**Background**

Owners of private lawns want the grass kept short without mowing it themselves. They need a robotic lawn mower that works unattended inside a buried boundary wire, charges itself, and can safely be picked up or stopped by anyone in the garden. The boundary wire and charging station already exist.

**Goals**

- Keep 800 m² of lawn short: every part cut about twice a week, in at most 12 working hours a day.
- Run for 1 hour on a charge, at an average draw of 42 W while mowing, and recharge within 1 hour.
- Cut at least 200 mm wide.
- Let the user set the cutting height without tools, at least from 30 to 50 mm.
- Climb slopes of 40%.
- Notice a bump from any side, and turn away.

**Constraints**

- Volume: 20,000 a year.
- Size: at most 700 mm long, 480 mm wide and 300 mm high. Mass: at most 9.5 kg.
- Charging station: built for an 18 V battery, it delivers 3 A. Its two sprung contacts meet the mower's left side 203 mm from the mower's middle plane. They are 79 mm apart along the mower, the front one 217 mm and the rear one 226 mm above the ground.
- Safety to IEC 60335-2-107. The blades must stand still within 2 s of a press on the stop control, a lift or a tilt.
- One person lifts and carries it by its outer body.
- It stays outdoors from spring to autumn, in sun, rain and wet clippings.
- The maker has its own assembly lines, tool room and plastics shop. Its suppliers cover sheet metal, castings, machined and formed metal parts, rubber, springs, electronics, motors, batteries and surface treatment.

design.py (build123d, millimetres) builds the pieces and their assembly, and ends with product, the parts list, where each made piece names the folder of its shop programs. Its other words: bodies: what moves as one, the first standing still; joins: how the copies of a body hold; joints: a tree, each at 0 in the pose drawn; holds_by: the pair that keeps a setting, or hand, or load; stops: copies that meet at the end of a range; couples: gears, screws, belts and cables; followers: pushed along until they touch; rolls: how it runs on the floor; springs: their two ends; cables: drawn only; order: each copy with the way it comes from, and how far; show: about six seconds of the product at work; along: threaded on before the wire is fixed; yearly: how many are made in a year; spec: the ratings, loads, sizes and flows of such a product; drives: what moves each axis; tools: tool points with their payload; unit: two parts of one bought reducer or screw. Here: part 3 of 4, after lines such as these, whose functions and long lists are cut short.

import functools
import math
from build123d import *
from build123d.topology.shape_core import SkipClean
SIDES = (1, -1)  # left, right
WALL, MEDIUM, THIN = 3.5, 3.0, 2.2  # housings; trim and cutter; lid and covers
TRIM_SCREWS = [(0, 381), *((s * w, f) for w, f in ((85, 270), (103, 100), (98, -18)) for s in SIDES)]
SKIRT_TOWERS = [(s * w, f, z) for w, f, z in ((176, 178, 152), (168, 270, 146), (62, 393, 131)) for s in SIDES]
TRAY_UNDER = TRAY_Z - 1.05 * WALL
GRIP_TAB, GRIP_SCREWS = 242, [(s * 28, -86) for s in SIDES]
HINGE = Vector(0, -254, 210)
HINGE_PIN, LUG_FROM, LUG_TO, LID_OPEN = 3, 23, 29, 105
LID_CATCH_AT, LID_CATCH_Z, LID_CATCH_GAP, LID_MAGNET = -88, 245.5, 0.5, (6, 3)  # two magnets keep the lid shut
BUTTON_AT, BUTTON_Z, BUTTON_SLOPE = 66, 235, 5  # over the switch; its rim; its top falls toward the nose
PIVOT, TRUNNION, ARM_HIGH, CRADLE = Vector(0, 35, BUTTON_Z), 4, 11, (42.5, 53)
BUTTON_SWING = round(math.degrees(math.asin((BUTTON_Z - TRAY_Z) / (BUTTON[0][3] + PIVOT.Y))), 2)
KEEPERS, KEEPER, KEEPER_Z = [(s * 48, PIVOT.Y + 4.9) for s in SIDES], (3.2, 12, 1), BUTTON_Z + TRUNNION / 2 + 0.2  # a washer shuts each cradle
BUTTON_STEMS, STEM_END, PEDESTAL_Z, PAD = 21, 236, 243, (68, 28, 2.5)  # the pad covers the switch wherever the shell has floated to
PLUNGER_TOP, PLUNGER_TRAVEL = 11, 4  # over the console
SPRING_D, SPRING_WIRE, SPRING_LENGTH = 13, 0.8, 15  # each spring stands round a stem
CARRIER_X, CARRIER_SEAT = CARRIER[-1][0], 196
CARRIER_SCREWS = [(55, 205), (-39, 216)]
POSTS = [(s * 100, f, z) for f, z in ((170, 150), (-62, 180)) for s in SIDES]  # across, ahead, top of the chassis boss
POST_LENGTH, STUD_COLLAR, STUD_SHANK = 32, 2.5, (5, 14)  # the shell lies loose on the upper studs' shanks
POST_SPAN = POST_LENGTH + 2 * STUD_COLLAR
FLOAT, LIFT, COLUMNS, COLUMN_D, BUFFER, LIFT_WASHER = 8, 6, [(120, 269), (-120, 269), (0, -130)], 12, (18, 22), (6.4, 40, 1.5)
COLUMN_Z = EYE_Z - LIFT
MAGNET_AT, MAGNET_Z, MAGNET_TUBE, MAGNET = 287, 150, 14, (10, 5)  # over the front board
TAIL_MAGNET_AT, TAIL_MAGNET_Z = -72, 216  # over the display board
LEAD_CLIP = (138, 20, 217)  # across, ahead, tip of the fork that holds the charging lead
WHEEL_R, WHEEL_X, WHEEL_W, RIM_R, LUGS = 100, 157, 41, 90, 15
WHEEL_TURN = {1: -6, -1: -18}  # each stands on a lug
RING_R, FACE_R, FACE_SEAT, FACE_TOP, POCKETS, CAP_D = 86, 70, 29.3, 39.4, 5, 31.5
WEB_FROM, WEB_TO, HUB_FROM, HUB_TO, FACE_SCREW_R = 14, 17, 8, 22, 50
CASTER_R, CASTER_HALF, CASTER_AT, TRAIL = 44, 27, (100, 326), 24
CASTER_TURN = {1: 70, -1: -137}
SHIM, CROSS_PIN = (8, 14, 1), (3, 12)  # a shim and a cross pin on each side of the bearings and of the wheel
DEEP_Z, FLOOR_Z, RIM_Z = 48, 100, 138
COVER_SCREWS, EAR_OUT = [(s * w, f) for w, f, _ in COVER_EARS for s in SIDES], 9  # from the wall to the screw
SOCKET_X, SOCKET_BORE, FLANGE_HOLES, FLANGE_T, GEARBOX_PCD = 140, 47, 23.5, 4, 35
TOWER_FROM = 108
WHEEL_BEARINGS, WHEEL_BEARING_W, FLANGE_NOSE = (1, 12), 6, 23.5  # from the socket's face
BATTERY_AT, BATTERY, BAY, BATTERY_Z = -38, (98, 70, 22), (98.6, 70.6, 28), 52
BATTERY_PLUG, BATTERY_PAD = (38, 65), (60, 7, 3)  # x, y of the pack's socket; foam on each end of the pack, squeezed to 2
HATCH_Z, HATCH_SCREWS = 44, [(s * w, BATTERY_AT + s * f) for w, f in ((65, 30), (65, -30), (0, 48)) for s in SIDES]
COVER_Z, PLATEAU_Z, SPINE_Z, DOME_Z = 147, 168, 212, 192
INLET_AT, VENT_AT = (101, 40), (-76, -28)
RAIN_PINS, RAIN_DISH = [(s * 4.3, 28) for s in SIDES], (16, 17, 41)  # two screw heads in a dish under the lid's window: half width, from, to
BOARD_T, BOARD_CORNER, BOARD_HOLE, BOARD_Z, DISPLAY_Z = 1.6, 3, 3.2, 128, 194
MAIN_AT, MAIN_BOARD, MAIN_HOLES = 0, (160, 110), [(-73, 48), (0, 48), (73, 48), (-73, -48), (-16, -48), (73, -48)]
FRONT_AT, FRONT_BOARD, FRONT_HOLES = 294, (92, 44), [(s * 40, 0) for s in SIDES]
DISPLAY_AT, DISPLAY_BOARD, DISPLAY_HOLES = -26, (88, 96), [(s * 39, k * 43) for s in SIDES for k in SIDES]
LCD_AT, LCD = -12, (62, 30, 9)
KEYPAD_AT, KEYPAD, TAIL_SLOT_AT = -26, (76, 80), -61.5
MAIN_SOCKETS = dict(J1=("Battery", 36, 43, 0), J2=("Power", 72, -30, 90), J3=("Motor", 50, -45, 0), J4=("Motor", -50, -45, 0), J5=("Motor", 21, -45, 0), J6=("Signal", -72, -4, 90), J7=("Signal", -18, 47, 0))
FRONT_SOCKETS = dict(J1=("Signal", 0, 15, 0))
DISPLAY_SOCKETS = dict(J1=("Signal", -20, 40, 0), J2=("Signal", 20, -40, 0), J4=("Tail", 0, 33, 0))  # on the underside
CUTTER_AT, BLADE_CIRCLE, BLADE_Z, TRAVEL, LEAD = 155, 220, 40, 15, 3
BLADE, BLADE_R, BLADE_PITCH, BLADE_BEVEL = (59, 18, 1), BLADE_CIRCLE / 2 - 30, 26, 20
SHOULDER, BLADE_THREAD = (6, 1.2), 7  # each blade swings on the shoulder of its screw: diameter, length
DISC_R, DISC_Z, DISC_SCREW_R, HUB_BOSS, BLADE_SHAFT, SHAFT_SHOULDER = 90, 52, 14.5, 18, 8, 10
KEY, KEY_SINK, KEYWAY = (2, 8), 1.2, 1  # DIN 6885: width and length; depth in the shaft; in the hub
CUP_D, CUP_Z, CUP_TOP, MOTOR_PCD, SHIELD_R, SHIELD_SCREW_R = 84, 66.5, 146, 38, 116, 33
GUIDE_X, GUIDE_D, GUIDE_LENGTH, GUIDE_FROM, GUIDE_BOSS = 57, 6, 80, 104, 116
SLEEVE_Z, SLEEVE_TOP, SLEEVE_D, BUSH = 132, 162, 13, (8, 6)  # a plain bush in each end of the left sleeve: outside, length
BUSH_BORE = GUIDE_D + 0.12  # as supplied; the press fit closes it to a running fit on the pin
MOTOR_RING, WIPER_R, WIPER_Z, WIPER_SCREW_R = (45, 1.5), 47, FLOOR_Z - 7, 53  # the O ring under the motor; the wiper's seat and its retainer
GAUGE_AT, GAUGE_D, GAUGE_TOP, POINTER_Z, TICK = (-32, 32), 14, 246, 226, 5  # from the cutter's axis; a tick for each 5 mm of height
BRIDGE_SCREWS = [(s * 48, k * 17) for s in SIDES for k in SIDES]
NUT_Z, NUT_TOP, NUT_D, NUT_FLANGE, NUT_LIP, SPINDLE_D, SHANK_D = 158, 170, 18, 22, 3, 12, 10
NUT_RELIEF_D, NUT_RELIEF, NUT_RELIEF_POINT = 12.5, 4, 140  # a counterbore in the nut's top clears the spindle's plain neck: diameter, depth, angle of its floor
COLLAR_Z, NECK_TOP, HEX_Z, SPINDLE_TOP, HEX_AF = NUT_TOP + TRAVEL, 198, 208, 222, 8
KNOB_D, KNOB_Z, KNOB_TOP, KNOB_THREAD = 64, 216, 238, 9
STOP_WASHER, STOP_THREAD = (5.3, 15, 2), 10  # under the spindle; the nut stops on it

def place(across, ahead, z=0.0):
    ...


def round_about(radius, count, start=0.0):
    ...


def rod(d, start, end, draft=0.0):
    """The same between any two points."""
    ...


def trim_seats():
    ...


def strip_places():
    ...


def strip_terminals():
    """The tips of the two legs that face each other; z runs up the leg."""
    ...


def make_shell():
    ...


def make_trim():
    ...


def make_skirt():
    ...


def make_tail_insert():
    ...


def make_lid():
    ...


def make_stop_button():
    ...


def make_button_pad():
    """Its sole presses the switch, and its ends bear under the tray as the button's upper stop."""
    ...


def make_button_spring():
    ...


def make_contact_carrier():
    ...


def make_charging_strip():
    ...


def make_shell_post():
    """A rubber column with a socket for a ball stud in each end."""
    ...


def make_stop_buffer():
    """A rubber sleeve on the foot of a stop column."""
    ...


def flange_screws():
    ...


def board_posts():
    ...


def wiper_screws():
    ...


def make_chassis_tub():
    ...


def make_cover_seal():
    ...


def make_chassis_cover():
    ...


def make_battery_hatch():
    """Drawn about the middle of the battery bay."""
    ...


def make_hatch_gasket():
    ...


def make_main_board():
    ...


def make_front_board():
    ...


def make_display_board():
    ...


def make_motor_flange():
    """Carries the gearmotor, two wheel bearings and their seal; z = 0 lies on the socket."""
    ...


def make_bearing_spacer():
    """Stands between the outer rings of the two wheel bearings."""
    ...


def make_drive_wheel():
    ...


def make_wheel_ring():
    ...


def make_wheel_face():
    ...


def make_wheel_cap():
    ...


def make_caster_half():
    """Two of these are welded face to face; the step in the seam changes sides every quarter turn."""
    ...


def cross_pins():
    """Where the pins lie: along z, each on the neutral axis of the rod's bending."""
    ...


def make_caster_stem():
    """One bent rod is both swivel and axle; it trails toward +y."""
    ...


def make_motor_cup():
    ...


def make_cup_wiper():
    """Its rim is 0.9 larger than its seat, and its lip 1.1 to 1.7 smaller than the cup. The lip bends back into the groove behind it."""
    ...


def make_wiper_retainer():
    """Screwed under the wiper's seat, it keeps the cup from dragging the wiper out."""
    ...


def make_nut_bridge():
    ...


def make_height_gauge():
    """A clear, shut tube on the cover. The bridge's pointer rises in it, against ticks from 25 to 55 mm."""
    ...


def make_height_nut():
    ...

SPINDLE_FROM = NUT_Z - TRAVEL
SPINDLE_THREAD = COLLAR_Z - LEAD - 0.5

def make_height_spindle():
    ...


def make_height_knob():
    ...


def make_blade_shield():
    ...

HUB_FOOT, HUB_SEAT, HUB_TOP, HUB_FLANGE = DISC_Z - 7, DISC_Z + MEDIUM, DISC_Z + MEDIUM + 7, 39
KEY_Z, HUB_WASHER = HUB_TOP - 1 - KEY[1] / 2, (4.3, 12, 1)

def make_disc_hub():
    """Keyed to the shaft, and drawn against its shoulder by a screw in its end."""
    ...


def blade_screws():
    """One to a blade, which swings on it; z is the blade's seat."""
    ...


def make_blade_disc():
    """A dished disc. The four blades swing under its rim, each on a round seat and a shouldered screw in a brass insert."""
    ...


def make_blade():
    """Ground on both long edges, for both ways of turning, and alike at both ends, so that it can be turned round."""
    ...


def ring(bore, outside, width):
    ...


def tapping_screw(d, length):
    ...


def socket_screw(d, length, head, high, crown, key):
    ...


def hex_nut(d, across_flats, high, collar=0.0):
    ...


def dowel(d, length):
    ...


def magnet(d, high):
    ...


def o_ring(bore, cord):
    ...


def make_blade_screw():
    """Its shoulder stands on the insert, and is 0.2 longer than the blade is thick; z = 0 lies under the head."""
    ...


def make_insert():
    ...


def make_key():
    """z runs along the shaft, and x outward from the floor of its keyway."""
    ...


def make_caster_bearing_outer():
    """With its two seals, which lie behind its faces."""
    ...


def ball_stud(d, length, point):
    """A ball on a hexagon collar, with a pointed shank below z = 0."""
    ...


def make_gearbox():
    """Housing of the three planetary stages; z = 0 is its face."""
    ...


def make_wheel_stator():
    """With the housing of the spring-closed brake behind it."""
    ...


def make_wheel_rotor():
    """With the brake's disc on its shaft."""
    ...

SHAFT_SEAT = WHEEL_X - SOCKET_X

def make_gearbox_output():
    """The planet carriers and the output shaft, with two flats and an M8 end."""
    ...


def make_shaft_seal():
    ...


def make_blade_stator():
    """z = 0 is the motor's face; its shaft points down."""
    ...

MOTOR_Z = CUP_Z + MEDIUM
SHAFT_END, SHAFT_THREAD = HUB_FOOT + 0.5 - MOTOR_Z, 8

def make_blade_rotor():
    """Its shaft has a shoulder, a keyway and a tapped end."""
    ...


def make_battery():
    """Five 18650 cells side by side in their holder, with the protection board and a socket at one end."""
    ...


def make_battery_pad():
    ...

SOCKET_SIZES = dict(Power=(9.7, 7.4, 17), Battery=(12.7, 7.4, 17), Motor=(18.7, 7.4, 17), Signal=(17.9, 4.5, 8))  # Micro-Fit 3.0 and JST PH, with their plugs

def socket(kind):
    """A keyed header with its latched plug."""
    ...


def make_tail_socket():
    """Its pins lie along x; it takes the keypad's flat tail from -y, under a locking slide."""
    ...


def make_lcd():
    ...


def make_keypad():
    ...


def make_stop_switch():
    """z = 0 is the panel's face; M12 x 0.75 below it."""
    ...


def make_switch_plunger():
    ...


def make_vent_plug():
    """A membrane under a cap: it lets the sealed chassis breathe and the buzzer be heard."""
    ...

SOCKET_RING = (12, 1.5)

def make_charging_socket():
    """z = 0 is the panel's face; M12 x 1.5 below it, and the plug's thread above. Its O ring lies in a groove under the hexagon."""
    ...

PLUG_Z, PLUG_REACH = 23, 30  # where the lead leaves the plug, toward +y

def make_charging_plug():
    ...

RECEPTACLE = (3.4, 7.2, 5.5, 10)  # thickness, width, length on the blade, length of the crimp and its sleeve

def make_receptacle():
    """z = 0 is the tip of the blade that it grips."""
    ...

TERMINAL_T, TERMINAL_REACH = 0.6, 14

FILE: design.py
def make_ring_terminal():
    """Its barrel points toward +y."""
    with BuildPart() as terminal:
        with BuildSketch():
            Circle(2.8)
            Rectangle(2.6, 7, align=(Align.CENTER, Align.MIN))
            Circle(1.6, mode=Mode.SUBTRACT)
        extrude(amount=TERMINAL_T)
        add(rod(3, (0, 6, 1.5), (0, TERMINAL_REACH, 1.5)))
    return terminal.part


# ---------------------------------------------------------------- places

DOWN = Rot(180, 0, 0)
AT_CUTTER = Pos(0, -CUTTER_AT, 0)
AT_MOTOR = AT_CUTTER * Pos(0, 0, MOTOR_Z)
AT_MAIN, AT_FRONT, AT_DISPLAY = Pos(0, -MAIN_AT, BOARD_Z), Pos(0, -FRONT_AT, BOARD_Z), Pos(0, -DISPLAY_AT, DISPLAY_Z)


def outward(side, x, y=0.0, z=WHEEL_R):
    """z points out of that side of the mower."""
    return Location(Plane((side * x, y, z), x_dir=(0, side, 0), z_dir=(side, 0, 0)))


def at_wheel(side, z=0.0):
    return outward(side, WHEEL_X + z) * Rot(0, 0, WHEEL_TURN[side])


def at_caster(side):
    return Pos(side * CASTER_AT[0], -CASTER_AT[1], 0) * Rot(0, 0, CASTER_TURN[side])


def at_caster_axle(side):
    return at_caster(side) * Pos(0, TRAIL, CASTER_R) * Rot(0, 90, 0)


def at_blade(k):
    return AT_CUTTER * Rot(0, 0, 90 * k) * Pos(BLADE_R, 0, BLADE_Z)


def at_sockets(kind):
    boards = ((AT_MAIN * Pos(0, 0, BOARD_T), MAIN_SOCKETS, Rot()), (AT_FRONT * Pos(0, 0, BOARD_T), FRONT_SOCKETS, Rot()), (AT_DISPLAY, DISPLAY_SOCKETS, DOWN))
    return [board * Pos(x, y) * Rot(0, 0, turn) * way for board, sockets, way in boards for name, x, y, turn in sockets.values() if name == kind]


if __name__ == "__main__":
    big, small, lift_screw = tapping_screw(3.9, 16), tapping_screw(2.9, 9.5), tapping_screw(6.3, 19)
    m3, m3_button, m4, m4_short = socket_screw(3, 10, 5.5, 3, 5.4, 2.5), socket_screw(3, 10, 5.7, 1.65, 3, 2), socket_screw(4, 10, 7.6, 2.2, 3.6, 2.5), socket_screw(4, 8, 7.6, 2.2, 3.6, 2.5)
    flange, gearbox, stator, rotor, output = make_motor_flange(), make_gearbox(), make_wheel_stator(), make_wheel_rotor(), make_gearbox_output()
    wheel, wheel_ring, face, cap, half, stem = make_drive_wheel(), make_wheel_ring(), make_wheel_face(), make_wheel_cap(), make_caster_half(), make_caster_stem()
    wheel_outer, wheel_inner, caster_outer, caster_inner = ring(15.9, 24, WHEEL_BEARING_W), ring(12, 15.8, WHEEL_BEARING_W), make_caster_bearing_outer(), ring(8, 12.5, 7)
    shaft_seal, flange_seal, spacer, wheel_washer, wheel_nut = make_shaft_seal(), o_ring(46, 2), make_bearing_spacer(), ring(8.4, 16, 1.6), hex_nut(8, 13, 6.8, 2.4)
    blade, blade_screw, insert, strip, receptacle = make_blade(), make_blade_screw(), make_insert(), make_charging_strip(), make_receptacle()
    post, stud, loose_stud, buffer, lift_washer = make_shell_post(), ball_stud(3.9, 11, 3), ball_stud(*STUD_SHANK, 1.5), make_stop_buffer(), ring(*LIFT_WASHER)
    guide_pin, bush, pin, shim, spring, keeper = dowel(GUIDE_D, GUIDE_LENGTH), ring(BUSH_BORE, *BUSH), dowel(*CROSS_PIN), ring(*SHIM), make_button_spring(), ring(*KEEPER)
    motor, signal, sealing_washer, pad, terminal, m3_nut = socket("Motor"), socket("Signal"), ring(3, 5.7, 1), make_battery_pad(), make_ring_terminal(), hex_nut(3, 5.5, 2.4)
    assembly = Compound(children=[
        Location() * make_chassis_tub(),  # Chassis tub-1
        Location() * make_cover_seal(),  # Cover seal-1
        Location() * make_chassis_cover(),  # Chassis cover-1
        *[Pos(w, -f, RIM_Z + WALL) * big for w, f in COVER_SCREWS],  # Cover screw
        Pos(0, -BATTERY_AT, BATTERY_Z + BATTERY[2] / 2) * make_battery(),  # Battery-1
        *[Pos(0, s * (BATTERY[1] / 2 - 4) - BATTERY_AT, BATTERY_Z + BATTERY[2] + BATTERY_PAD[2] / 2) * pad for s in SIDES],  # Battery pad
        Pos(0, -BATTERY_AT, HATCH_Z + 2.6) * make_hatch_gasket(),  # Hatch gasket-1
        Pos(0, -BATTERY_AT, 0) * make_battery_hatch(),  # Battery hatch-1
        *[Pos(w, -f, HATCH_Z) * DOWN * big for w, f in HATCH_SCREWS],  # Hatch screw
        AT_MAIN * make_main_board(),  # Main board-1
        AT_FRONT * make_front_board(),  # Front board-1
        AT_DISPLAY * make_display_board(),  # Display board-1
        *[Pos(x, y, BOARD_Z + BOARD_T) * small for x, y in board_posts()],  # Board screw
        *[AT_DISPLAY * Pos(x, y) * DOWN * small for x, y in DISPLAY_HOLES],  # Display screw
        at_sockets("Battery")[0] * socket("Battery"),  # Battery socket-1
        at_sockets("Power")[0] * socket("Power"),  # Power socket-1
        at_sockets("Tail")[0] * make_tail_socket(),  # Tail socket-1
        *[where * motor for where in at_sockets("Motor")],  # Motor socket
        *[where * signal for where in at_sockets("Signal")],  # Signal socket
        Pos(0, -LCD_AT, DISPLAY_Z + BOARD_T) * make_lcd(),  # LCD-1
        Pos(0, -KEYPAD_AT, SPINE_Z) * make_keypad(),  # Keypad-1
        Pos(0, -BUTTON_AT, SPINE_Z) * make_stop_switch(),  # Stop switch-1
        Pos(0, -BUTTON_AT, SPINE_Z) * make_switch_plunger(),  # Switch plunger-1
        Pos(0, -BUTTON_AT, SPINE_Z - WALL) * DOWN * hex_nut(12, 18, 6),  # Switch nut-1
        Pos(place(*INLET_AT, PLATEAU_Z)) * make_charging_socket(),  # Charging socket-1
        Pos(place(*INLET_AT, PLATEAU_Z + 0.385 * SOCKET_RING[1])) * o_ring(*SOCKET_RING),  # Socket O ring-1
        Pos(place(*INLET_AT, PLATEAU_Z)) * make_charging_plug(),  # Charging plug-1
        Pos(place(*INLET_AT, PLATEAU_Z - WALL)) * DOWN * hex_nut(12, 18, 6),  # Gland nut-1
        Pos(place(*VENT_AT, PLATEAU_Z)) * make_vent_plug(),  # Vent plug-1
        Pos(place(*VENT_AT, PLATEAU_Z - WALL)) * DOWN * hex_nut(12, 18, 6),  # Gland nut-2
        *[Pos(w, -f, SPINE_Z + 1) * m3_button for w, f in RAIN_PINS],  # Rain pin
        *[Pos(w, -f, SPINE_Z) * sealing_washer for w, f in RAIN_PINS],  # Rain washer
        *[Pos(w, -f, SPINE_Z - WALL) * DOWN * terminal for w, f in RAIN_PINS],  # Rain terminal
        *[Pos(w, -f, SPINE_Z - WALL - TERMINAL_T) * DOWN * m3_nut for w, f in RAIN_PINS],  # Rain nut
        AT_CUTTER * Pos(GAUGE_AT) * make_height_gauge(),  # Height gauge-1
        *[outward(s, SOCKET_X) * flange for s in SIDES],  # Motor flange
        *[outward(s, SOCKET_X - 1.35) * flange_seal for s in SIDES],  # Flange O ring
        *[outward(s, SOCKET_X + FLANGE_T, y, z) * big for s in SIDES for y, z in flange_screws()],  # Flange screw
        *[outward(s, SOCKET_X) * gearbox for s in SIDES],  # Gearbox
        *[outward(s, SOCKET_X) * stator for s in SIDES],  # Wheel motor stator
        *[outward(s, SOCKET_X) * rotor for s in SIDES],  # Wheel motor rotor
        *[at_wheel(s, -SHAFT_SEAT) * output for s in SIDES],  # Gearbox output
        *[outward(s, SOCKET_X + FLANGE_T) * Pos(x, y) * sealing_washer for s in SIDES for x, y in round_about(GEARBOX_PCD / 2, 4)],  # Sealing washer
        *[outward(s, SOCKET_X + FLANGE_T + 1) * Pos(x, y) * m3 for s in SIDES for x, y in round_about(GEARBOX_PCD / 2, 4)],  # Gearbox screw
        *[outward(s, SOCKET_X + z) * wheel_outer for s in SIDES for z in WHEEL_BEARINGS],  # Wheel bearing outer
        *[outward(s, SOCKET_X + z) * wheel_inner for s in SIDES for z in WHEEL_BEARINGS],  # Wheel bearing inner
        *[outward(s, SOCKET_X + WHEEL_BEARINGS[0] + WHEEL_BEARING_W) * spacer for s in SIDES],  # Bearing spacer
        *[outward(s, SOCKET_X + FLANGE_NOSE - 5.2) * shaft_seal for s in SIDES],  # Shaft seal
        *[at_wheel(s) * wheel for s in SIDES],  # Drive wheel
        *[at_wheel(s) * wheel_ring for s in SIDES],  # Wheel ring
        *[at_wheel(s) * face for s in SIDES],  # Wheel face
        *[at_wheel(s) * cap for s in SIDES],  # Wheel cap
        *[at_wheel(s, WEB_FROM) * Pos(x, y) * DOWN * small for s in SIDES for x, y in round_about(FACE_SCREW_R, POCKETS, 180 / POCKETS)],  # Face screw
        *[at_wheel(s, HUB_TO) * wheel_washer for s in SIDES],  # Wheel washer
        *[at_wheel(s, HUB_TO + 1.6) * wheel_nut for s in SIDES],  # Wheel nut
        *[at_caster(s) * stem for s in SIDES],  # Caster stem
        *[at_caster_axle(s) * way * half for s in SIDES for way in (Rot(), DOWN)],  # Caster half
        *[at_caster(s) * Pos(0, 0, z) * caster_outer for s in SIDES for z in (TOWER_FROM, RIM_Z - 7)],  # Caster bearing outer
        *[at_caster(s) * Pos(0, 0, z) * caster_inner for s in SIDES for z in (TOWER_FROM, RIM_Z - 7)],  # Caster bearing inner
        *[at_caster(s) * where * shim for s in SIDES for where in (Pos(0, 0, TOWER_FROM) * DOWN, Pos(0, 0, RIM_Z))],  # Stem ring
        *[at_caster_axle(s) * way * Pos(0, 0, CASTER_HALF + 0.25) * shim for s in SIDES for way in (Rot(), DOWN)],  # Axle ring
        *[at_caster(s) * where * Pos(0, 0, -CROSS_PIN[1] / 2) * pin for s in SIDES for where in cross_pins()],  # Caster pin
        AT_CUTTER * Pos(0, 0, WIPER_Z) * make_cup_wiper(),  # Cup wiper-1
        AT_CUTTER * Pos(0, 0, WIPER_Z - THIN) * make_wiper_retainer(),  # Wiper retainer-1
        *[AT_CUTTER * Pos(x, y, WIPER_Z - THIN) * DOWN * small for x, y in wiper_screws()],  # Wiper screw
        *[AT_CUTTER * Pos(s * GUIDE_X, 0, GUIDE_FROM) * guide_pin for s in SIDES],  # Guide pin
        AT_CUTTER * make_motor_cup(),  # Motor cup-1
        *[AT_CUTTER * Pos(GUIDE_X, 0, z) * bush for z in (SLEEVE_Z, SLEEVE_TOP - BUSH[1])],  # Guide bush
        AT_MOTOR * Pos(0, 0, -0.385 * MOTOR_RING[1]) * o_ring(*MOTOR_RING),  # Motor O ring-1
        AT_MOTOR * make_blade_stator(),  # Blade motor stator-1
        AT_MOTOR * make_blade_rotor(),  # Blade motor rotor-1
        *[AT_CUTTER * Pos(x, y, CUP_Z) * DOWN * m4 for x, y in round_about(MOTOR_PCD / 2, 4)],  # Motor screw
        AT_CUTTER * make_nut_bridge(),  # Nut bridge-1
        *[AT_CUTTER * Pos(x, y, CUP_TOP + 2.5) * small for x, y in BRIDGE_SCREWS],  # Bridge screw
        AT_CUTTER * Pos(0, 0, NUT_Z) * make_height_nut(),  # Height nut-1
        AT_CUTTER * make_height_spindle(),  # Height spindle-1
        AT_CUTTER * Pos(0, 0, SPINDLE_FROM) * DOWN * ring(*STOP_WASHER),  # Stop washer-1
        AT_CUTTER * Pos(0, 0, SPINDLE_FROM - STOP_WASHER[2]) * DOWN * socket_screw(5, 10, 9.5, 2.75, 4.4, 3),  # Stop screw-1
        AT_CUTTER * Pos(0, 0, NECK_TOP - 1.5) * o_ring(9.5, 2),  # Spindle O ring-1
        AT_CUTTER * make_height_knob(),  # Height knob-1
        AT_CUTTER * Pos(0, 0, SPINDLE_TOP + 3) * m4,  # Knob screw-1
        AT_CUTTER * make_blade_shield(),  # Blade shield-1
        *[AT_CUTTER * Pos(x, y, CUP_Z - 2.5) * DOWN * big for x, y in round_about(SHIELD_SCREW_R, 4, 45)],  # Shield screw
        AT_CUTTER * make_disc_hub(),  # Disc hub-1
        AT_CUTTER * Pos(BLADE_SHAFT / 2 - KEY_SINK, 0, KEY_Z) * make_key(),  # Hub key-1
        AT_CUTTER * Pos(0, 0, HUB_FOOT) * DOWN * ring(*HUB_WASHER),  # Hub washer-1
        AT_CUTTER * Pos(0, 0, HUB_FOOT - HUB_WASHER[2]) * DOWN * m4_short,  # Hub screw-1
        AT_CUTTER * make_blade_disc(),  # Blade disc-1
        *[AT_CUTTER * Pos(x, y, DISC_Z) * DOWN * m4 for x, y in round_about(DISC_SCREW_R, 3, 60)],  # Disc screw
        *[at_blade(k) * blade for k in range(4)],  # Blade
        *[AT_CUTTER * Pos(p) * Pos(0, 0, -SHOULDER[1]) * DOWN * blade_screw for p in blade_screws()],  # Blade screw
        *[AT_CUTTER * Pos(p) * DOWN * insert for p in blade_screws()],  # Blade insert
        *[Pos(w, -f, z) * stud for w, f, z in POSTS],  # Chassis stud
        *[Pos(w, -f, z + POST_SPAN / 2) * post for w, f, z in POSTS],  # Shell post
        *[Pos(w, -f, z + POST_SPAN) * DOWN * loose_stud for w, f, z in POSTS],  # Shell stud
        Location() * make_shell(),  # Shell-1
        *[Pos(0, -f, z) * magnet(*MAGNET) for f, z in ((MAGNET_AT, MAGNET_Z), (TAIL_MAGNET_AT, TAIL_MAGNET_Z))],  # Sensor magnet
        *[Pos(w, -f, COLUMN_Z) * buffer for w, f in COLUMNS],  # Stop buffer
        *[Pos(w, -f, COLUMN_Z) * DOWN * lift_washer for w, f in COLUMNS],  # Lift washer
        *[Pos(w, -f, COLUMN_Z - LIFT_WASHER[2]) * DOWN * lift_screw for w, f in COLUMNS],  # Lift screw
        Location() * make_trim(),  # Trim-1
        *[Pos(p - Vector(0, 0, 2.5)) * DOWN * small for p in trim_seats()],  # Trim screw
        Location() * make_skirt(),  # Skirt-1
        *[Pos(w, -f, z - WALL) * DOWN * big for w, f, z in SKIRT_TOWERS],  # Skirt screw
        Location() * make_tail_insert(),  # Tail insert-1
        *[Pos(w, -f, TRAY_UNDER) * DOWN * small for w, f in GRIP_SCREWS],  # Insert screw
        Location() * make_contact_carrier(),  # Contact carrier-1
        *[outward(1, CARRIER_SEAT + 2, -f, z) * small for f, z in CARRIER_SCREWS],  # Carrier screw
        *[where * strip for where in strip_places()],  # Charging strip
        *[where * receptacle for where in strip_terminals()],  # Strip receptacle
        Location() * make_stop_button(),  # Stop button-1
        *[Pos(s * BUTTON_STEMS, -BUTTON_AT, PEDESTAL_Z) * spring for s in SIDES],  # Button spring
        Pos(0, -BUTTON_AT, 0) * make_button_pad(),  # Button pad-1
        *[Pos(s * BUTTON_STEMS, -BUTTON_AT, STEM_END - PAD[2]) * DOWN * small for s in SIDES],  # Button screw
        *[Pos(x, y, KEEPER_Z) * keeper for x, y in KEEPERS],  # Button washer
        *[Pos(x, y, KEEPER_Z + KEEPER[2]) * small for x, y in KEEPERS],  # Keeper screw
        Location() * make_lid(),  # Lid-1
        *[Pos(0, -LID_CATCH_AT, z) * magnet(*LID_MAGNET) for z in (LID_CATCH_Z - LID_MAGNET[1], LID_CATCH_Z + LID_CATCH_GAP)],  # Lid magnet
        *[outward(s, LUG_FROM - 1, HINGE.Y, HINGE.Z) * pin for s in SIDES],  # Hinge pin
    ])


# ---------------------------------------------------------------- product

def copies(name, last, first=1):
    return [f"{name}-{k}" for k in range(first, last + 1)]


def share(name, each, k):
    """The copies of the left (0) or right (1) side."""
    return copies(name, each * (k + 1), each * k + 1)


def put(names, way=None, travel=30):
    return {"put": [names] if isinstance(names, str) else names, **({"from": list(way), "travel": travel} if way else {})}


def group(name, *steps):
    return {"group": name, "steps": list(steps)}


def made(folder, material, finish, **more):
    return {"folder": folder, "material": material, "finish": finish, **more}


def stainless(name):
    return {"bought": name, "material": "stainless steel 304", "finish": "stainless steel"}


def unit(name, finish, grams, **more):
    return {"bought": name, "finish": finish, "grams": grams, **more}


def thread(male, d, pitch, start, end):
    return {"male": male, "d": d, "pitch": pitch, "from": list(start), "to": list(end)}


def locked(size, d, pitch, length):
    return {**stainless(f"{size} with a locking patch"), "threads": [thread(True, d, pitch, (0, 0, 0), (0, 0, -length))]}


def cable(d, finish, *points):
    return {"d": d, "finish": finish, "through": [[body, list(at), *map(list, way)] for body, at, *way in points]}


def plug(ref):
    kind, x, y, _ = MAIN_SOCKETS[ref]
    return "chassis", (x, y - MAIN_AT, BOARD_Z + BOARD_T + SOCKET_SIZES[kind][2]), BELOW


def display_plug(ref, shift=0.0):
    kind, x, y, _ = DISPLAY_SOCKETS[ref]
    return "chassis", (x + shift, y - DISPLAY_AT, DISPLAY_Z - SOCKET_SIZES[kind][2]), ABOVE


ABOVE, BELOW, AHEAD, BEHIND = (0, 0, 1), (0, 0, -1), (0, -1, 0), (0, 1, 0)
NAMED = [(0, 1, "left"), (1, -1, "right")]
GREY, RED, BLACK = "#4b4f55 plastic", "#e0211d plastic", "#26282a plastic"
GEARMOTOR = "brushless DC motor 18 V 25 W with Hall sensors and three-stage planetary gearbox 169:1, 4.5 N m, and a spring-closed brake of 0.03 N m on the motor's shaft, coil 1.5 W"
BLADE_MOTOR = "brushless DC motor 18 V 60 W 3000 rpm with Hall sensors and two sealed ball bearings"
STOP_SWITCH = "push switch IP67 with panel seal, two normally closed contacts, 24 V 0.1 A, opens at 1.5 mm of its 4 mm travel"
CASTER_BEARING = "sealed ball bearing 608-2RS, 8 x 22 x 7"
GEAR_RATIO, SPEED = 169, 970 / 3.6  # mm/s
KNOB_TURN = 360 * TRAVEL / LEAD
MAIN_HEADERS = ["Battery socket-1", "Power socket-1", *copies("Motor socket", 3), *copies("Signal socket", 2)]


def bearing(kind, n):
    return [f"{kind} bearing outer-{n}", f"{kind} bearing inner-{n}"]


def drive_steps(k, s, side):
    out, inward, n = (s, 0, 0), (-s, 0, 0), k + 1
    # The shaft is drawn by its M8 end through one bearing at a time, each with its inner ring on a hollow anvil; the gearbox's spigot pushes the first one's outer ring into the flange.
    # The second anvil stands in the seal's seat, so the seal goes in last, greased, over a fitting sleeve
    return [group(f"{side} gearmotor", put(bearing("Wheel", 2 * n - 1)), put([f"{name}-{n}" for name in ("Gearbox", "Wheel motor stator", "Wheel motor rotor", "Gearbox output")], inward, 60)),
            group(f"{side} drive", put(f"Motor flange-{n}"), put(bearing("Wheel", 2 * n), inward, 25), put(f"Bearing spacer-{n}", inward, 20), put(f"@{side} gearmotor", inward, 60),
                  put(share("Sealing washer", 4, k), out), put(share("Gearbox screw", 4, k), out), put(f"Shaft seal-{n}", out, 35), put(f"Flange O ring-{n}", inward, 130)),
            put(f"@{side} drive", out, 130), put(share("Flange screw", 4, k), out)]

def wheel_steps(k, s, side):
    out, inward, n = (s, 0, 0), (-s, 0, 0), k + 1
    tip, trail = (tuple(Vector(way).rotate(Axis.Z, CASTER_TURN[s])) for way in ((-1, 0, 0), BEHIND))
    under_bearings, over_bearings, inside_wheel, outside_wheel = share("Caster pin", 4, k)
    # The lower bearing is pressed onto the bare stem, and goes into its tower by its outer ring. The upper one is pressed by both rings, with a fork under the stem's lower pin and the tower
    return [group(f"{side} caster wheel", put(f"Caster half-{2 * k + 1}"), put(f"Caster half-{2 * k + 2}", tip, 10)),
            group(f"{side} caster", put(f"Caster stem-{n}"), put(under_bearings, tip, 12), put(f"Stem ring-{2 * k + 1}", ABOVE, 45), put(bearing("Caster", 2 * k + 1), ABOVE, 45),
                  put(inside_wheel, trail, 12), put(f"Axle ring-{2 * k + 1}", tip, 68), put(f"@{side} caster wheel", tip, 68), put(f"Axle ring-{2 * k + 2}", tip, 10), put(outside_wheel, trail, 12)),
            put(f"@{side} caster", BELOW, 105), put(bearing("Caster", 2 * k + 2), ABOVE, 20), put(f"Stem ring-{2 * k + 2}", ABOVE, 12), put(over_bearings, tip, 12),
            group(f"{side} wheel", put(f"Drive wheel-{n}"), put(f"Wheel ring-{n}", out), put(f"Wheel face-{n}", out), put(share("Face screw", POCKETS, k), inward)),
            put(f"@{side} wheel", out, 45), put(f"Wheel washer-{n}", out), put(f"Wheel nut-{n}", out), put(f"Wheel cap-{n}", out, 15)]


def motor_lead(s, ref):
    x = s * (MAIN_SOCKETS["J3"][1] - 4)
    return cable(4, "black rubber", ("chassis", (s * (SOCKET_X - 98), 0, WHEEL_R + 14.5), (-s, 0, 0)), ("chassis", (s * 28, -15, 117), (0, -1, 0.1)), ("chassis", (x, -58, 120), AHEAD), ("chassis", (x, -72, 133), ABOVE),
                 ("chassis", (x, -72, 147), ABOVE), ("chassis", (x + s * 2, -58.5, 160.5), BEHIND), plug(ref))


def charging_leads():
    """A pair runs from J2 to the socket in the cover. The shell's lead lies in a loop from its plug to the fork, so that it is plugged with the shell held above; its cores end in receptacles on the strips."""
    (x, y), (clip_x, clip_f, clip_z) = (INLET_AT[0], -INLET_AT[1]), LEAD_CLIP
    inner = [((x, y, PLATEAU_Z - 9), BELOW), ((x, y, PLATEAU_Z - 22), BELOW), ((104, -58, 127), AHEAD), ((108, -96, 124), AHEAD), ((90, -114, 124), (-1, 0, 0)), ((72, -96, 124), BEHIND), ((84, -70, 129), (0.1, 1, 0.6)),
             ((83, -55, 149), (-0.1, 0.7, 1)), ((77, -42, 160.5), (-0.5, 1, 0))]
    outer = [((x, y + PLUG_REACH, PLATEAU_Z + PLUG_Z), BEHIND), ((x, 16, 186), (0, 1, -0.2)), ((85, 33, 180), (-1, 0, -0.2)), ((68, 16, 174), AHEAD), ((68, -50, 174), AHEAD), ((98, -82, 182), (1, 0, 0.3)), ((134, -56, 206), (0.3, 1, 0.6))]
    clip = [("shell", (clip_x, d - clip_f, clip_z + 5), BEHIND) for d in (-6, 6)]
    cores = [(tip * Pos(0, 0, -RECEPTACLE[3])).position for tip in strip_terminals()]
    return [cable(5, "black rubber", *(("chassis", *point) for point in inner), plug("J2")), cable(5, "black rubber", *(("chassis", *point) for point in outer), *clip),
            *(cable(2, finish, clip[-1], ("shell", (clip_x + 14, end.Y / 2 + 6, end.Z), (1, 0, 0)), ("shell", tuple(end), (1, 0, 0))) for end, finish in zip(cores, ("red rubber", "black rubber")))]


product = {
    "name": "Robotic lawn mower",
    "yearly": 20000,
    "pieces": {
        "Shell": made("shell", "ASA", GREY),
        "Trim": made("trim", "ASA", RED),
        "Skirt": made("skirt", "ASA", "#eef2f3 plastic"),
        "Tail insert": made("tail_insert", "ASA", RED),
        "Lid": made("lid", "PC", "#242124 plastic"),  # smoked, and faintly clear
        "Stop button": made("stop_button", "ASA", RED),
        "Button pad": made("button_pad", "ASA", RED),
        "Button spring": made("button_spring", "stainless steel 304", "stainless steel"),
        "Contact carrier": made("contact_carrier", "ASA", RED),
        "Charging strip": made("charging_strip", "stainless steel 304", "stainless steel", set=True),
        "Shell post": made("shell_post", "rubber EPDM", "black rubber"),
        "Stop buffer": made("stop_buffer", "rubber EPDM", "black rubber"),
        "Chassis tub": made("chassis_tub", "PP-GF30", BLACK),
        "Chassis cover": made("chassis_cover", "ASA", "#3c3f43 plastic"),
        "Cover seal": made("cover_seal", "silicone", "white rubber"),
        "Battery hatch": made("battery_hatch", "PP-GF30", BLACK),
        "Hatch gasket": made("hatch_gasket", "foam", "black rubber"),
        "Main board": made("main_board", "FR4", "green"),
        "Front board": made("front_board", "FR4", "green"),
        "Display board": made("display_board", "FR4", "green"),
        "Motor flange": made("motor_flange", "PA6-GF30", BLACK),
        "Bearing spacer": made("bearing_spacer", "PA6-GF30", BLACK),
        "Drive wheel": made("drive_wheel", "PP-GF30", "#33363a plastic"),
        "Wheel ring": made("wheel_ring", "ASA", RED),
        "Wheel face": made("wheel_face", "ASA", "#525a65 plastic"),
        "Wheel cap": made("wheel_cap", "ASA", "#525a65 plastic"),
        "Caster half": made("caster_half", "PP", BLACK),
        "Caster stem": made("caster_stem", "stainless steel 304", "stainless steel"),
        "Motor cup": made("motor_cup", "PP-GF30", BLACK),
        "Cup wiper": made("cup_wiper", "rubber EPDM", "black rubber"),
        "Wiper retainer": made("wiper_retainer", "PP-GF30", BLACK),
        "Nut bridge": made("nut_bridge", "PP-GF30", BLACK),
        "Height gauge": made("height_gauge", "PC", "clear"),
        "Height nut": made("height_nut", "brass C360", "brass", threads=[thread(False, SPINDLE_D, LEAD, (0, 0, 0), (0, 0, NUT_TOP - NUT_Z - NUT_RELIEF))]),
        "Height spindle": made("height_spindle", "stainless steel 304", "stainless steel",
                               threads=[thread(True, SPINDLE_D, LEAD, (0, 0, SPINDLE_FROM), (0, 0, SPINDLE_THREAD)), thread(False, 4, 0.7, (0, 0, SPINDLE_TOP), (0, 0, SPINDLE_TOP - KNOB_THREAD)),
                                        thread(False, 5, 0.8, (0, 0, SPINDLE_FROM), (0, 0, SPINDLE_FROM + STOP_THREAD))]),
        "Height knob": made("height_knob", "ASA", RED),
        "Blade shield": made("blade_shield", "PP-GF30", BLACK),
        "Disc hub": made("disc_hub", "aluminium 6061-T6", "aluminium"),
        "Blade disc": made("blade_disc", "PA6-GF30", BLACK),
        "Blade": made("blade", "stainless spring steel 301", "stainless steel"),
        "Gearbox": unit(GEARMOTOR, "steel", 170, threads=[thread(False, 3, 0.5, (x, y, 0), (x, y, -8)) for x, y in round_about(GEARBOX_PCD / 2, 4)]),
        "Wheel motor stator": unit(GEARMOTOR, "zinc steel", 240),
        "Wheel motor rotor": unit(GEARMOTOR, "steel", 55),
        "Gearbox output": unit(GEARMOTOR, "steel", 140, threads=[thread(True, 8, 1.25, (0, 0, SHAFT_SEAT + HUB_TO), (0, 0, SHAFT_SEAT + HUB_TO + 12))]),
        "Blade motor stator": unit(BLADE_MOTOR, "aluminium", 370, threads=[thread(False, 4, 0.7, (x, y, 0), (x, y, 8.5)) for x, y in round_about(MOTOR_PCD / 2, 4)]),
        "Blade motor rotor": unit(BLADE_MOTOR, "steel", 150, threads=[thread(False, 4, 0.7, (0, 0, SHAFT_END), (0, 0, SHAFT_END + SHAFT_THREAD))]),
        "Battery": unit("lithium-ion battery pack 5S1P 18650, 18 V 3.0 Ah, with protection board, thermistor and socket", "blue plastic", 375),
        "LCD": unit("LCD module 128 x 64, I2C, 3.3 V", "#8a9a84 plastic", 18),
        "Keypad": unit("self-adhesive membrane keypad, six keys and an on/off key, with a clear window and a flat tail", "#85898d plastic", 6, material="PET"),
        "Stop switch": unit(STOP_SWITCH, BLACK, 6, threads=[thread(True, 12, 0.75, (0, 0, 0), (0, 0, -12))]),
        "Switch plunger": unit(STOP_SWITCH, RED, 1),
        "Switch nut": {"bought": "ISO4035 M12x0.75"},
        "Charging socket": unit("keyed M12 panel socket IP67, 4 poles of 4 A, with leads", BLACK, 12, threads=[thread(True, 12, 1.5, (0, 0, 0), (0, 0, -9)), thread(True, 12, 1, (0, 0, 13), (0, 0, 3.5))]),
        "Charging plug": unit("keyed M12 angled plug IP67, 4 poles of 4 A, moulded on its lead", BLACK, 14, threads=[thread(False, 12, 1, (0, 0, 4), (0, 0, 13))]),
        "Strip receptacle": unit("sealed, locking flat receptacle 4.8 x 0.8 with heat-shrink sleeve", "blue plastic", 1),
        "Rain terminal": unit("crimp ring terminal M3, tinned copper", "zinc steel", 0.3, material="copper"),
        "Battery socket": unit("keyed wire-to-board header with latched plug, 3.0 mm pitch, 6 ways, 8 A a pin", "white plastic", 3),
        "Tail socket": unit("locking socket for a flat tail, 1.0 mm pitch, 8 ways", "white plastic", 0.5),
        "Guide bush": unit(f"dry plain bush 6 x 8 x 6, acetal, bore {BUSH_BORE:g} before it is pressed in", "white plastic", 0.2, material="acetal (POM)"),
        "Vent plug": unit("screw-in vent M12 x 1.5 with PTFE membrane and O ring, IP68", BLACK, 2, threads=[thread(True, 12, 1.5, (0, 0, 0), (0, 0, -10))]),
        "Gland nut": {"bought": "ISO4035 M12x1.5"},
        "Power socket": unit("keyed wire-to-board header with latched plug, 3.0 mm pitch, 4 ways, 8 A", "white plastic", 2),
        "Motor socket": unit("keyed wire-to-board header with latched plug, 3.0 mm pitch, 10 ways, 8 A", "white plastic", 4),
        "Signal socket": unit("keyed wire-to-board header with plug, 2.0 mm pitch, 8 ways, 2 A", "white plastic", 1),
        "Wheel bearing outer": {"bought": "BEARING 6901"},
        "Wheel bearing inner": {"bought": "BEARING 6901"},
        "Caster bearing outer": unit(CASTER_BEARING, "steel", 9),
        "Caster bearing inner": unit(CASTER_BEARING, "steel", 3),
        "Sealing washer": unit("bonded seal washer M3, steel ring with a rubber NBR lip, 3 x 5.7 x 1", "zinc steel", 0.2),
        "Rain washer": unit("stainless bonded seal washer M3 with a rubber EPDM lip, 3 x 5.7 x 1", "stainless steel", 0.2),
        "Shaft seal": unit("radial shaft seal 12 x 22 x 5", "black rubber", 3, material="rubber NBR"),
        "Battery pad": unit("self-adhesive EPDM foam strip 60 x 7 x 3", "black rubber", 1, material="foam"),
        "Motor O ring": {"bought": "ORING 45x1.5", "material": "rubber NBR"},
        "Flange O ring": {"bought": "ORING 46x2", "material": "rubber NBR"},
        "Spindle O ring": {"bought": "ORING 9.5x2", "material": "rubber NBR"},
        "Socket O ring": {"bought": "ORING 12x1.5", "material": "rubber NBR"},
        "Sensor magnet": {"bought": "MAGNET 10x5"},
        "Lid magnet": {"bought": "MAGNET 6x3"},
        "Guide pin": stainless("ISO2338 6x80"),
        "Rain pin": stainless("ISO7380 M3x10"),
        "Rain nut": stainless("ISO4032 M3"),
        **{name: stainless("grooved pin ISO 8741 3 x 12") for name in ("Hinge pin", "Caster pin")},  # their grooves, which swell them to 3.2 in the hole, aren't drawn
        "Wheel washer": stainless("ISO7089 M8"),
        "Wheel nut": stainless("ISO7040 M8"),
        "Blade insert": {"bought": "INSERT M4x8"},
        "Button washer": stainless("wide washer 3.2 x 12 x 1"),
        "Lift washer": stainless("fender washer 6.4 x 40 x 1.5"),
        "Hub washer": stainless("large washer ISO 7093, 4.3 x 12 x 1"),
        "Hub key": stainless("parallel key DIN 6885 A 2 x 2 x 8"),
        "Gearbox screw": locked("socket cap screw ISO 4762 M3 x 10", 3, 0.5, 10),
        "Blade screw": {**stainless("shoulder screw, shoulder 6 x 1.2, head 10, thread M4 x 7 with a locking patch"), "threads": [thread(True, 4, 0.7, (0, 0, -SHOULDER[1]), (0, 0, -SHOULDER[1] - BLADE_THREAD))]},
        "Hub screw": locked("button head screw ISO 7380 M4 x 8", 4, 0.7, 8),
        "Stop screw": locked("button head screw ISO 7380 M5 x 10", 5, 0.8, 10),
        "Stop washer": stainless("thick washer DIN 7349, 5.3 x 15 x 2"),
        **{name: locked("button head screw ISO 7380 M4 x 10", 4, 0.7, 10) for name in ("Motor screw", "Disc screw", "Knob screw")},
        **{name: stainless("shim ring DIN 988, 8 x 14 x 1") for name in ("Stem ring", "Axle ring")},
        "Chassis stud": {**stainless("ball stud 8 mm with a thread-forming shank 3.9 x 11"), "threads": [thread(True, 3.9, -1.75, (0, 0, 0), (0, 0, -11))]},
        "Shell stud": stainless("ball stud 8 mm with a plain shank 5 x 14"),
        **{f"{name} screw": stainless("TAPPING 3.9x16") for name in ("Cover", "Hatch", "Flange", "Shield", "Skirt")},
        "Lift screw": stainless("TAPPING 6.3x19"),
        **{f"{name} screw": stainless("TAPPING 2.9x9.5") for name in ("Board", "Display", "Face", "Bridge", "Trim", "Insert", "Button", "Keeper", "Wiper")},
        "Carrier screw": {**stainless("TAPPING 2.9x9.5"), "finish": "blackened steel"},
    },
    "bodies": {
        "chassis": ["Chassis tub-1"],
        **{f"{side} wheel": [f"{name}-{k + 1}" for name in ("Drive wheel", "Wheel ring", "Wheel face", "Wheel cap", "Wheel washer", "Wheel nut", "Gearbox output")] + share("Wheel bearing inner", 2, k) + share("Face screw", POCKETS, k)
           for k, _, side in NAMED},
        **{f"{side} rotor": [f"Wheel motor rotor-{k + 1}"] for k, _, side in NAMED},
        **{f"{side} caster": [f"Caster stem-{k + 1}", *share("Caster bearing inner", 2, k), *share("Stem ring", 2, k), *share("Axle ring", 2, k), *share("Caster pin", 4, k)] for k, _, side in NAMED},
        **{f"{side} caster wheel": share("Caster half", 2, k) for k, _, side in NAMED},
        "cutter": ["Motor cup-1", "Blade motor stator-1", "Nut bridge-1", "Height nut-1", "Blade shield-1", "Motor O ring-1", *copies("Guide bush", 2), *copies("Motor screw", 4), *copies("Bridge screw", 4), *copies("Shield screw", 4)],
        "blade disc": ["Blade motor rotor-1", "Disc hub-1", "Hub key-1", "Hub washer-1", "Hub screw-1", "Blade disc-1", *copies("Disc screw", 3), *copies("Blade screw", 4), *copies("Blade insert", 4)],
        **{f"blade {k}": [f"Blade-{k}"] for k in range(1, 5)},
        "knob": ["Height spindle-1", "Height knob-1", "Knob screw-1", "Stop washer-1", "Stop screw-1"],
        "post heads": copies("Shell stud", 4),
        "shell": ["Shell-1", "Trim-1", "Skirt-1", "Tail insert-1", "Contact carrier-1", "Lid magnet-1", *copies("Trim screw", len(TRIM_SCREWS)), *copies("Skirt screw", len(SKIRT_TOWERS)),
                  *(copy for name in ("Sensor magnet", "Insert screw", "Carrier screw", "Charging strip", "Strip receptacle", "Hinge pin", "Button spring", "Button washer", "Keeper screw") for copy in copies(name, 2)),
                  *(copy for name in ("Stop buffer", "Lift washer", "Lift screw") for copy in copies(name, len(COLUMNS)))],
        "lid": ["Lid-1", "Lid magnet-2"],
        "button": ["Stop button-1", "Button pad-1", *copies("Button screw", 2)],
        "plunger": ["Switch plunger-1"],
    },
    "joins": [
        *([f"{a}-{n}", b, how] for n in (1, 2) for a, b, how in (("Guide pin", "Chassis tub-1", "press"), ("Guide bush", "Motor cup-1", "press"), ("Hinge pin", "Shell-1", "press"), ("Sensor magnet", "Shell-1", "glue"),
                                                                 ("Charging strip", "Contact carrier-1", "stake"), ("Strip receptacle", f"Charging strip-{n}", "press"), ("Shaft seal", f"Motor flange-{n}", "press"))),
        # Guide pins and bearings don't rely on their press: the cover traps the pins, and each bearing lies between a shoulder and a shim, a spacer or the gearbox. Inner rings are drawn size on size
        *([name, f"{b}-{k + 1}", "press"] for k in (0, 1) for a, b in (("Wheel bearing outer", "Motor flange"), ("Wheel bearing inner", "Gearbox output")) for name in share(a, 2, k)),
        *([name, "Shell-1", "press"] for name in copies("Stop buffer", len(COLUMNS))),  # stretched over the column, and standing on its washer
        *([name, "Blade disc-1", "press"] for name in copies("Blade insert", 4)),  # heat-set
        *([f"Wheel cap-{n}", f"Wheel face-{n}", "snap"] for n in (1, 2)),
        *([name, "Chassis tub-1", "press"] for name in ["Cup wiper-1", *copies("Caster bearing outer", 4)]),
        *([name, f"Caster stem-{k + 1}", "press"] for k in (0, 1) for name in share("Caster bearing inner", 2, k) + share("Caster pin", 4, k)),
        *([*share("Caster half", 2, k), "weld"] for k in (0, 1)),  # ultrasonic
        *([f"Shell post-{n}", f"Chassis stud-{n}", "snap"] for n in range(1, 5)),  # each post snaps on its shell stud too, which is in another body
        *([name, "Main board-1", "solder"] for name in MAIN_HEADERS),
        ["Signal socket-3", "Front board-1", "solder"],
        *([name, "Display board-1", "solder"] for name in ("Signal socket-4", "Signal socket-5", "Tail socket-1", "LCD-1")),
        ["Keypad-1", "Chassis cover-1", "glue"], *([name, "Battery-1", "glue"] for name in copies("Battery pad", 2)),
        ["Height gauge-1", "Chassis cover-1", "glue"], ["Lid magnet-1", "Tail insert-1", "glue"], ["Lid magnet-2", "Lid-1", "glue"],
        ["Height nut-1", "Nut bridge-1", "press"],  # knurled; the cutter's weight rests on its flange
    ],
    "joints": [
        *({"name": f"{side} wheel", "type": "hinge", "on": "chassis", "moves": f"{side} wheel", "at": [s * (WHEEL_X + WHEEL_W / 2), 0, WHEEL_R], "axis": [1, 0, 0]} for _, s, side in NAMED),
        *({"name": f"{side} rotor", "type": "hinge", "on": "chassis", "moves": f"{side} rotor", "at": [s * (SOCKET_X - 72), 0, WHEEL_R], "axis": [1, 0, 0]} for _, s, side in NAMED),
        *({"name": f"{side} swivel", "type": "hinge", "on": "chassis", "moves": f"{side} caster", "at": [s * CASTER_AT[0], -CASTER_AT[1], TOWER_FROM], "axis": [0, 0, 1]} for _, s, side in NAMED),
        *({"name": f"{side} caster wheel", "type": "hinge", "on": f"{side} caster", "moves": f"{side} caster wheel", "at": list(at_caster_axle(s).position), "axis": list(Vector(1, 0, 0).rotate(Axis.Z, CASTER_TURN[s]))}
          for _, s, side in NAMED),
        # The screw locks itself (lead angle 5 degrees), and the O ring's drag keeps it from creeping under vibration
        {"name": "height knob", "type": "hinge", "on": "chassis", "moves": "knob", "at": [0, -CUTTER_AT, DOME_Z], "axis": [0, 0, 1], "range": [-KNOB_TURN, KNOB_TURN], "holds_by": ["Spindle O ring-1", "Height spindle-1"]},
        {"name": "cutting height", "type": "slide", "on": "chassis", "moves": "cutter", "at": [0, -CUTTER_AT, SLEEVE_Z], "axis": [0, 0, 1], "range": [-TRAVEL, TRAVEL]},
        {"name": "blade spindle", "type": "hinge", "on": "cutter", "moves": "blade disc", "at": [0, -CUTTER_AT, CUP_Z], "axis": [0, 0, 1]},
        # Each blade swings freely, and is held out by its own pull
        *({"name": f"blade {k}", "type": "hinge", "on": "blade disc", "moves": f"blade {k}", "at": [p.X, p.Y - CUTTER_AT, p.Z], "axis": [0, 0, 1]} for k, p in enumerate(blade_screws(), 1)),
        # The shell floats as far in every level direction, and either end rises off its studs when it is lifted
        {"name": "shell float", "type": "slide", "on": "chassis", "moves": "post heads", "at": [0, -MAGNET_AT, MAGNET_Z], "axis": [0, 1, 0], "range": [-FLOAT, FLOAT]},
        {"name": "shell lift", "type": "slide", "on": "post heads", "moves": "shell", "at": list(place(*POSTS[0]) + Vector(0, 0, POST_SPAN)), "axis": [0, 0, 1], "range": [0, LIFT], "holds_by": "hand"},
        # The lid swings freely; its magnets keep it shut, and its weight keeps it open at the stop, 26 degrees past balance
        {"name": "lid", "type": "hinge", "on": "shell", "moves": "lid", "at": list(HINGE), "axis": [1, 0, 0], "range": [0, LID_OPEN], "holds_by": "hand"},
        {"name": "stop button", "type": "hinge", "on": "shell", "moves": "button", "at": list(PIVOT), "axis": [1, 0, 0], "range": [0, BUTTON_SWING]},
        {"name": "stop switch", "type": "slide", "on": "chassis", "moves": "plunger", "at": [0, -BUTTON_AT, SPINE_Z], "axis": [0, 0, -1], "range": [0, PLUNGER_TRAVEL]},
    ],
    "stops": [
        {"joint": "cutting height", "at": -TRAVEL, "between": ["Height nut-1", "Stop washer-1"]},
        {"joint": "cutting height", "at": TRAVEL, "between": ["Height nut-1", "Height spindle-1"]},
        *({"joint": "shell float", "at": s * FLOAT, "between": ["Stop buffer-1", "Chassis tub-1"]} for s in SIDES),
        {"joint": "shell lift", "at": 0, "between": ["Shell-1", "Shell stud-1"]},
        {"joint": "shell lift", "at": LIFT, "between": ["Lift washer-1", "Chassis tub-1"]},
        *({"joint": "lid", "at": at, "between": ["Lid-1", "Shell-1"]} for at in (0, LID_OPEN)),
        {"joint": "stop button", "at": 0, "between": ["Button pad-1", "Shell-1"]},
        {"joint": "stop button", "at": BUTTON_SWING, "between": ["Stop button-1", "Shell-1"]},
    ],
    "couples": [
        *({"follows": f"{side} rotor", "drive": f"{side} wheel", "ratio": GEAR_RATIO, "between": [f"Wheel motor rotor-{k + 1}", f"Gearbox output-{k + 1}"], "unit": True} for k, _, side in NAMED),
        {"follows": "cutting height", "drive": "height knob", "ratio": -LEAD / 360, "between": ["Height nut-1", "Height spindle-1"]},
    ],
    "followers": [{"joint": "stop switch", "between": ["Switch plunger-1", "Button pad-1"], "toward": -1}],
    "springs": [
        *({"copy": f"Button spring-{k + 1}", "from": ["shell", [s * BUTTON_STEMS, -BUTTON_AT, PEDESTAL_Z]], "to": ["button", [s * BUTTON_STEMS, -BUTTON_AT, PEDESTAL_Z + SPRING_LENGTH]]} for k, s, _ in NAMED),
        *({"copy": f"Shell post-{n}", "from": ["chassis", [w, -f, z + STUD_COLLAR]], "to": ["post heads", [w, -f, z + STUD_COLLAR + POST_LENGTH]]} for n, (w, f, z) in enumerate(POSTS, 1)),
    ],
    "drives": [
        *({"joint": f"{side} wheel", "by": [f"Wheel motor stator-{k + 1}", f"Wheel motor rotor-{k + 1}"], "rated": 4.5, "peak": 6.5, "speed": round(math.degrees(SPEED / WHEEL_R)), "brake": True} for k, _, side in NAMED),
        {"joint": "blade spindle", "by": ["Blade motor stator-1", "Blade motor rotor-1"], "rated": 0.19, "peak": 0.3, "speed": 18000, "brake": False},
    ],
    "tools": [{"on": "Blade disc-1", "at": [0, -CUTTER_AT, BLADE_Z], "payload_kg": 0}],
    "rolls": {"along": list(AHEAD), "wheels": [[f"{side} wheel", f"Drive wheel-{k + 1}"] for k, _, side in NAMED]},
    # Rails: VBAT, 18 V (21 V full), 11 A at most, from the pack through two pins of J1 each way, a 15 A fuse and a main switch transistor. The on/off key closes that, and the controller holds it;
    #   switched off, nothing draws from the pack. The dock charges with 3 A through the strips, the charging plug, J2, a 5 A fuse, a diode, a shunt and a transistor, which the controller closes from 5 to 45 C only.
    #   +3V3, 0.5 A, from a step-down converter on the main board, fed by VBAT or by the dock, so that a flat pack is charged too; for the controller with Wi-Fi, the tilt sensor, the Hall sensors and both small boards.
    # Left, right and blade motor: an 8 A three-phase driver each on the main board (1.3 A rated and 1.9 A peak on a wheel, 4.3 A and 6.7 A on the blade); phases, Hall lines and the wheels' brake coils share a lead to J3, J4 and J5.
    # Boundary coils and the nose's bump and lift sensors: front board, lead to J6. LCD, keypad, rain pins, stop switch and the tail's lift sensor: display board, lead to J7.
    # The stop switch has two normally closed contacts. Either of them, or a controller in reset, clears a latch, which only a start key sets again. Cleared, it shorts the wheel motors, cuts their brakes' coils off, switches the blade's driver off
    #   and drops the brake relay, which lays the blade motor on three resistors: 14 A at first, and the disc stands within 2 s, also without power.
    # The pack's lead has a loop, so that it is unplugged outside the hatch; so have the display's and the charging lead, for lifting the cover and the shell.
    "cables": [
        cable(4, "red rubber", ("chassis", (*BATTERY_PLUG, BATTERY_Z + BATTERY[2] - 1 + SOCKET_SIZES["Battery"][2]), ABOVE), ("chassis", (22, 72, 112), (-1, 0.2, 0)), ("chassis", (-20, 78, 112), (-1, 0, 0)),
              ("chassis", (-36, 78, 128), ABOVE), ("chassis", (-20, 78, 144), (1, 0, 0)), ("chassis", (18, 75, 152), (1, -0.3, 0.3)), ("chassis", (35, 56, 160), (0.2, -1, 0)), plug("J1")),
        motor_lead(1, "J3"),
        motor_lead(-1, "J4"),
        cable(4, "black rubber", ("cutter", (0, 19 - CUTTER_AT, CUP_Z + MEDIUM + 52), ABOVE), ("cutter", (0, 24 - CUTTER_AT, 147), (0, 0.5, 1)), ("cutter", (0, 48 - CUTTER_AT, 161), BEHIND),
              ("chassis", (24, -88, 160), (0.3, 1, 0.4)), ("chassis", (26, -60, 176), (-0.2, 1, 0)), ("chassis", (21, -45, 160), BELOW), plug("J5")),
        cable(3, "grey rubber", ("chassis", (0, 18 - FRONT_AT, BOARD_Z + 7), BEHIND), ("chassis", (-30, -245, 130), (-1, 1, -0.2)), ("chassis", (-92, -170, 122), BEHIND), ("chassis", (-94, -50, 128), (0, 1, 0.3)),
              ("chassis", (-92, -12, 146), (0.5, 1, 0.6)), ("chassis", (-81, -4, 152), (1, 0, 0)), plug("J6")),
        cable(3, "grey rubber", ("chassis", plug("J7")[1], ABOVE), ("chassis", (-24, 34, 152), (-0.4, -1, 0.1)), ("chassis", (-38, -10, 156), AHEAD), ("chassis", (-27, -22, 160), (1, 0, 0.2)),
              ("chassis", (-16, -10, 164), BEHIND), ("chassis", (-20, 52, 171), BEHIND), display_plug("J1")),
        cable(2.4, "grey rubber", ("chassis", (0, -BUTTON_AT, SPINE_Z - 20), BELOW), ("chassis", (0, -56, 182), BEHIND), ("chassis", (22, -26, 174), BEHIND), display_plug("J2", 4)),
        *(cable(1.2, "blue rubber", ("chassis", (w, -f - TERMINAL_REACH, SPINE_Z - WALL - 1.5), AHEAD), ("chassis", (w, -f - 20, 198), BELOW), ("chassis", (w / 2 + 10, -f - 4, 177), (0.4, 1, 0)), display_plug("J2", w / 2 - 3))
          for w, f in RAIN_PINS),
        cable(0.3, "grey plastic", ("chassis", (0, -TAIL_SLOT_AT, SPINE_Z), BELOW), ("chassis", (0, -TAIL_SLOT_AT, 207), BELOW), ("chassis", (0, 69, 202), BEHIND), ("chassis", (0, 77.5, 197), BELOW),
              ("chassis", (0, 73, DISPLAY_Z - 1.3), AHEAD), ("chassis", (0, 64, DISPLAY_Z - 1.3), AHEAD)),
        *charging_leads(),
    ],
    "order": [
        put("Chassis tub-1"),
